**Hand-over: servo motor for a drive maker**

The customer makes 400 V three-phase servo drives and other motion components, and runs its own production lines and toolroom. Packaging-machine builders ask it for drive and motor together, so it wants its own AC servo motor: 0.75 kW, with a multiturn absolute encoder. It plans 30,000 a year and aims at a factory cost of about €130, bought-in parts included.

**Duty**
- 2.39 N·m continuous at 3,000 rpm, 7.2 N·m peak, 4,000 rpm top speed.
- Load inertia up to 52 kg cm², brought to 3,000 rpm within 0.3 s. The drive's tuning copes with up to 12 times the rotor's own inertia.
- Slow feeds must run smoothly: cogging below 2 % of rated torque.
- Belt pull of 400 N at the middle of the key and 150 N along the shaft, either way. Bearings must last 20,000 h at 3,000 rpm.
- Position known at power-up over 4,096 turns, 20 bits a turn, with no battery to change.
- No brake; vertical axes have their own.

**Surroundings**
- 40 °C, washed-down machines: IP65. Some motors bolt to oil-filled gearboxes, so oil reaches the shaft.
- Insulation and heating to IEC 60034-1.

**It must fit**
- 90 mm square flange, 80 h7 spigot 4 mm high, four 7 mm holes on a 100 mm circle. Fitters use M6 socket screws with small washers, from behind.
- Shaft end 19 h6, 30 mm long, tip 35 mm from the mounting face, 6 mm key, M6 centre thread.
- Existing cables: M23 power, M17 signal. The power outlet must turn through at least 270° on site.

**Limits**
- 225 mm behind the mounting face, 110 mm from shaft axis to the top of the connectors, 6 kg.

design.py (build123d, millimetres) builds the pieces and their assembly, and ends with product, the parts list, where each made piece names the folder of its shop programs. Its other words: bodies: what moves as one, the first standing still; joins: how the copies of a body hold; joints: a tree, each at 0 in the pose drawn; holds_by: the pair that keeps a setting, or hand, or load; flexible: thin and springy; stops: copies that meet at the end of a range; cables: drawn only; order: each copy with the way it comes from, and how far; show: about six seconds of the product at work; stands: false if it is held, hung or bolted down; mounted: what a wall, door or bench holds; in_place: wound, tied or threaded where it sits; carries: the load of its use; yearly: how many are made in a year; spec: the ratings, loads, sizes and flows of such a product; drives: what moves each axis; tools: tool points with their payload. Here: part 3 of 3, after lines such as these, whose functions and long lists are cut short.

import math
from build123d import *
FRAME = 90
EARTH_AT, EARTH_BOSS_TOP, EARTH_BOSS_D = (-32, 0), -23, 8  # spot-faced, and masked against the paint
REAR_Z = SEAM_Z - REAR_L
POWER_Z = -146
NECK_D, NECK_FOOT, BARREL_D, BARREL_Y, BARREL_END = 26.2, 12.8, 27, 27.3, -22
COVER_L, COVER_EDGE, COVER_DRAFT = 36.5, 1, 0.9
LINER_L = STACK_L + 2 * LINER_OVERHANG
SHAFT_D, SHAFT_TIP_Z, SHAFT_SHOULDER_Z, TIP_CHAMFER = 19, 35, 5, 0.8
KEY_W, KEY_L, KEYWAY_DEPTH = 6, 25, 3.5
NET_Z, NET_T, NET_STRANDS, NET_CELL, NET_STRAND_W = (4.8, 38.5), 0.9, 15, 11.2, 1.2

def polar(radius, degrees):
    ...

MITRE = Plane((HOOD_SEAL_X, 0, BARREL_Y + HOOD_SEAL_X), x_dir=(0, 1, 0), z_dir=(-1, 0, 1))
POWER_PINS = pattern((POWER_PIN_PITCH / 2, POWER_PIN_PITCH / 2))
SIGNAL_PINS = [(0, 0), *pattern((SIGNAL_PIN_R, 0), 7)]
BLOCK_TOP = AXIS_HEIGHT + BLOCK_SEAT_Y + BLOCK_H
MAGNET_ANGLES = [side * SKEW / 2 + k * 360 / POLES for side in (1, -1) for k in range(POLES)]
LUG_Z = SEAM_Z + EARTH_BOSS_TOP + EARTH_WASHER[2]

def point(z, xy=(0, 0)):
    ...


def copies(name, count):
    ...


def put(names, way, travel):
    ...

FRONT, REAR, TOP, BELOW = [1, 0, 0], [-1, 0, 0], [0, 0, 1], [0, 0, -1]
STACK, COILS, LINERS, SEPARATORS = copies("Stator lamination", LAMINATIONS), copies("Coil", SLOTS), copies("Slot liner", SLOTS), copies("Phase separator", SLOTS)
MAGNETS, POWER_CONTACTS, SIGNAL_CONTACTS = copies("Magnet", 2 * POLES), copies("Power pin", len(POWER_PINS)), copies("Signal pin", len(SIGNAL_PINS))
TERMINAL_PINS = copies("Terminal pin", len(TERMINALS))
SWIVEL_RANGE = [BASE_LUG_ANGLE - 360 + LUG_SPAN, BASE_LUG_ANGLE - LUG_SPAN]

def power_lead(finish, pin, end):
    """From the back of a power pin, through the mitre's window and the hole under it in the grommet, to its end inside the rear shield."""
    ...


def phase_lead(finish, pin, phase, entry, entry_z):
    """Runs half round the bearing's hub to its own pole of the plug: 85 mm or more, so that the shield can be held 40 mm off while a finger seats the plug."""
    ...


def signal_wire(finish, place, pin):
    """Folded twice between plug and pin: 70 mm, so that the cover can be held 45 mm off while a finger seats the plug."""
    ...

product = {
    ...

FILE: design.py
    "joints": [
        {"name": "shaft", "type": "hinge", "on": "frame", "moves": "rotor", "at": point(0), "axis": FRONT},
        {"name": "elbow swivel", "type": "hinge", "on": "frame", "moves": "elbow", "at": [POWER_Z, 0, BLOCK_TOP + NECK_FOOT], "axis": TOP, "range": SWIVEL_RANGE,
         "holds_by": ["Elbow neck-1", "Elbow base-1"]},
    ],
    "stops": [{"joint": "elbow swivel", "at": end, "between": ["Elbow neck-1", "Elbow base-1"]} for end in SWIVEL_RANGE],
    "drives": [{"joint": "shaft", "by": ["Coil-1", "Magnet-1"], "rated": 2.39, "peak": 7.2, "speed": 4000 * 6, "brake": False}],
    "tools": [{"on": "Shaft-1", "at": point(SHAFT_TIP_Z - KEY_L / 2), "payload_kg": 4}],
    # Supply and drive, all from the servo drive in its own cabinet, which also holds the fuses, the safe torque off and the thermal model:
    #   U, V, W  400 V three-phase, 2.1 A rated, 6.3 A peak: power pins, 0.75 mm2 leads, keyed 10 A plug, connection board, 4 coils a phase in star;
    #            in this sequence the shaft turns clockwise, seen on its tip (IEC 60034-8)
    #   PE       power pin, 0.75 mm2 lead, ring lug and toothed washer on a bare pad in the rear shield
    #   5 V, 0 V 0.1 A for the encoder: signal pins, 0.14 mm2 pair, keyed plug
    #   clock, data  RS-485 pairs of the encoder, by the same way; there is no brake, fan or stop button
    "cables": [
        phase_lead("red plastic", POWER_PINS[2], "U", 70, POWER_Z + 2),
        phase_lead("black plastic", POWER_PINS[0], "V", 70, POWER_Z - 1.5),
        phase_lead("blue plastic", POWER_PINS[3], "W", 60, POWER_Z + 1),
        power_lead("#9cc024 plastic", POWER_PINS[1], [["frame", point(POWER_Z - 1, (-14, 27)), [0, -1, -0.3]], ["frame", point(LUG_Z + 1.7, (EARTH_AT[0], 11)), BELOW]]),
        *[signal_wire(f"{colour} plastic", k, SIGNAL_PINS[pin]) for k, (colour, pin) in enumerate((("red", 4), ("black", 5), ("green", 6), ("yellow", 3), ("blue", 7), ("white", 2)))],
    ],
    "order": [
        {"group": "stator", "steps": [
            {"put": STACK[:1]},
            *[put(a, REAR, 3) for a in STACK[1:]],
            put(LINERS, REAR, LINER_L + 5),
            put("End insulator-1", FRONT, 10),
            put("End insulator-2", REAR, 10),
            put(TERMINAL_PINS, REAR, 10),
            {"put": COILS, "in_place": "wound"},
            put(SEPARATORS, REAR, 120),
            put("Connection board-1", REAR, 10),
            put("Phase header-1", REAR, 10)]},
        {"group": "rotor", "steps": [
            {"put": ["Shaft-1"]},
            put("Balance ring-1", REAR, 145),
            put("Core key-1", BELOW, 10),
            put("Rotor core-1", REAR, 140),
            put("Rotor core-2", REAR, 95),
            *[put(a, [0, *polar(1, angle)], 10) for a, angle in zip(MAGNETS, MAGNET_ANGLES)],
            put("Balance ring-2", REAR, 45),
            {"put": ["Rotor band-1"], "in_place": "wound"},
            put(["Rear bearing inner-1", "Rear bearing outer-1"], REAR, 25)]},
        {"group": "drive end", "steps": [
            {"put": ["Front shield-1"]},
            put("Shield O-ring-1", REAR, 20),
            put(["Front bearing inner-1", "Front bearing outer-1"], REAR, 25),
            put("Bore circlip-1", REAR, 10),
            put("@rotor", REAR, 65),  # pressed in, with the inner ring standing on a sleeve in the seal's bore
            put("Shaft circlip-1", FRONT, 45)]},
        {"group": "rear end", "steps": [
            {"put": ["Rear shield-1"]},
            put("Shield O-ring-2", FRONT, 10),
            put("Dowel-3", REAR, 15),
            put("Wave spring-1", FRONT, 40),
            put("Bearing O-ring-1", FRONT, 35),
            # the leads, already crimped into the hood, are threaded through neck, grommet and block before these are screwed down,
            # and drawn into the open shield as the hood is closed; their free ends then get the plug and the lug
            put("Connector gasket-1", TOP, 10),
            put("Connector block-1", TOP, 10),
            put("Lead grommet-1", TOP, 20),
            put("Connector gasket-2", TOP, 10),
            put(["Elbow base-1", "Elbow neck-1"], TOP, 10),
            put(copies("Elbow screw", 4), TOP, 60),
            put("Hood O-ring-1", list(MITRE.z_dir), 15),
            put(["Elbow hood-1", "Power mouth-1", "Power insert-1", *POWER_CONTACTS], REAR, 35),
            put("Hood screw-1", TOP, 15),
            put("Earth washer-1", FRONT, 35),
            put("Earth lug-1", FRONT, 35),
            put("Earth screw-1", FRONT, 45)]},
        {"group": "encoder", "steps": [
            {"put": ["Encoder body-1", "Encoder board-1", "Encoder hub-1"]},
            put("Encoder spring-1", FRONT, 15),
            put(copies("Encoder screw", 2), FRONT, 20)]},
        {"group": "cover", "steps": [
            {"put": ["Encoder cover-1"]},
            put("Cover O-ring-1", FRONT, 10),
            put("Socket O-ring-1", TOP, 20),
            put(["Signal socket-1", "Signal insert-1", *SIGNAL_CONTACTS], TOP, 25)]},
        {"put": ["Housing-1"]},
        put("@stator", REAR, 115),  # coated with epoxy round its middle, into the housing at 180 C, tab in groove
        put("Dowel-1", FRONT, 15),
        put("Dowel-2", REAR, 15),
        put("@drive end", FRONT, 155),
        put(copies("Front screw", 4), FRONT, 30),
        put("Phase plug-1", REAR, 10),  # on its leads, with the rear end held off
        put("@rear end", REAR, 45),
        put(copies("Rear screw", 4), REAR, 55),
        put("Shaft seal-1", FRONT, 45),  # over a sleeve that covers keyway and shoulder
        put("@encoder", REAR, 25),
        put("Centre screw-1", REAR, 45),
        put(copies("Spring screw", 2), REAR, 35),
        put("Harness plug-1", REAR, 10),
        put("@cover", REAR, 35),
        put(copies("Cover screw", 4), REAR, 50),
        put("Output key-1", BELOW, 10),
        put("Shaft net-1", FRONT, 40),
        {"put": ["Cable tie-1"], "in_place": "tied"},
        put("Power cap-1", REAR, 20),
        put("Signal cap-1", TOP, 15),
    ],
    "show": [{"move": {"shaft": 90}, "seconds": 0.7}, {"move": {"shaft": 180}, "seconds": 0.7}, {"move": {"shaft": -180}, "seconds": 1.4},
             {"move": {"shaft": 1440}, "seconds": 3.2, "steady": True}],
    "carries": [{"on": ["Shaft-1"], "newtons": 400}],
    "stands": False,
    "mounted": ["Front shield-1"],
    "spec": {
        "grams": 5100,
        "size": [NET_Z[1] - REAR_Z + COVER_L, FRAME, BLOCK_TOP + BARREL_Y + BARREL_D / 2],
        "mates": [["Front shield-1", "PCD 100"], ["Shaft-1", "M6"]],
        "volts": 400, "watts": 750, "ip": 65,
        "loads": [{"joint": "shaft", "newton_metres": 7.2}, {"on": "Shaft-1", "newtons": 400, "way": BELOW, "at": point(SHAFT_TIP_Z - KEY_L / 2)},
                  {"on": "Shaft-1", "newtons": 150, "way": REAR, "at": point(SHAFT_TIP_Z)}],
    },
}
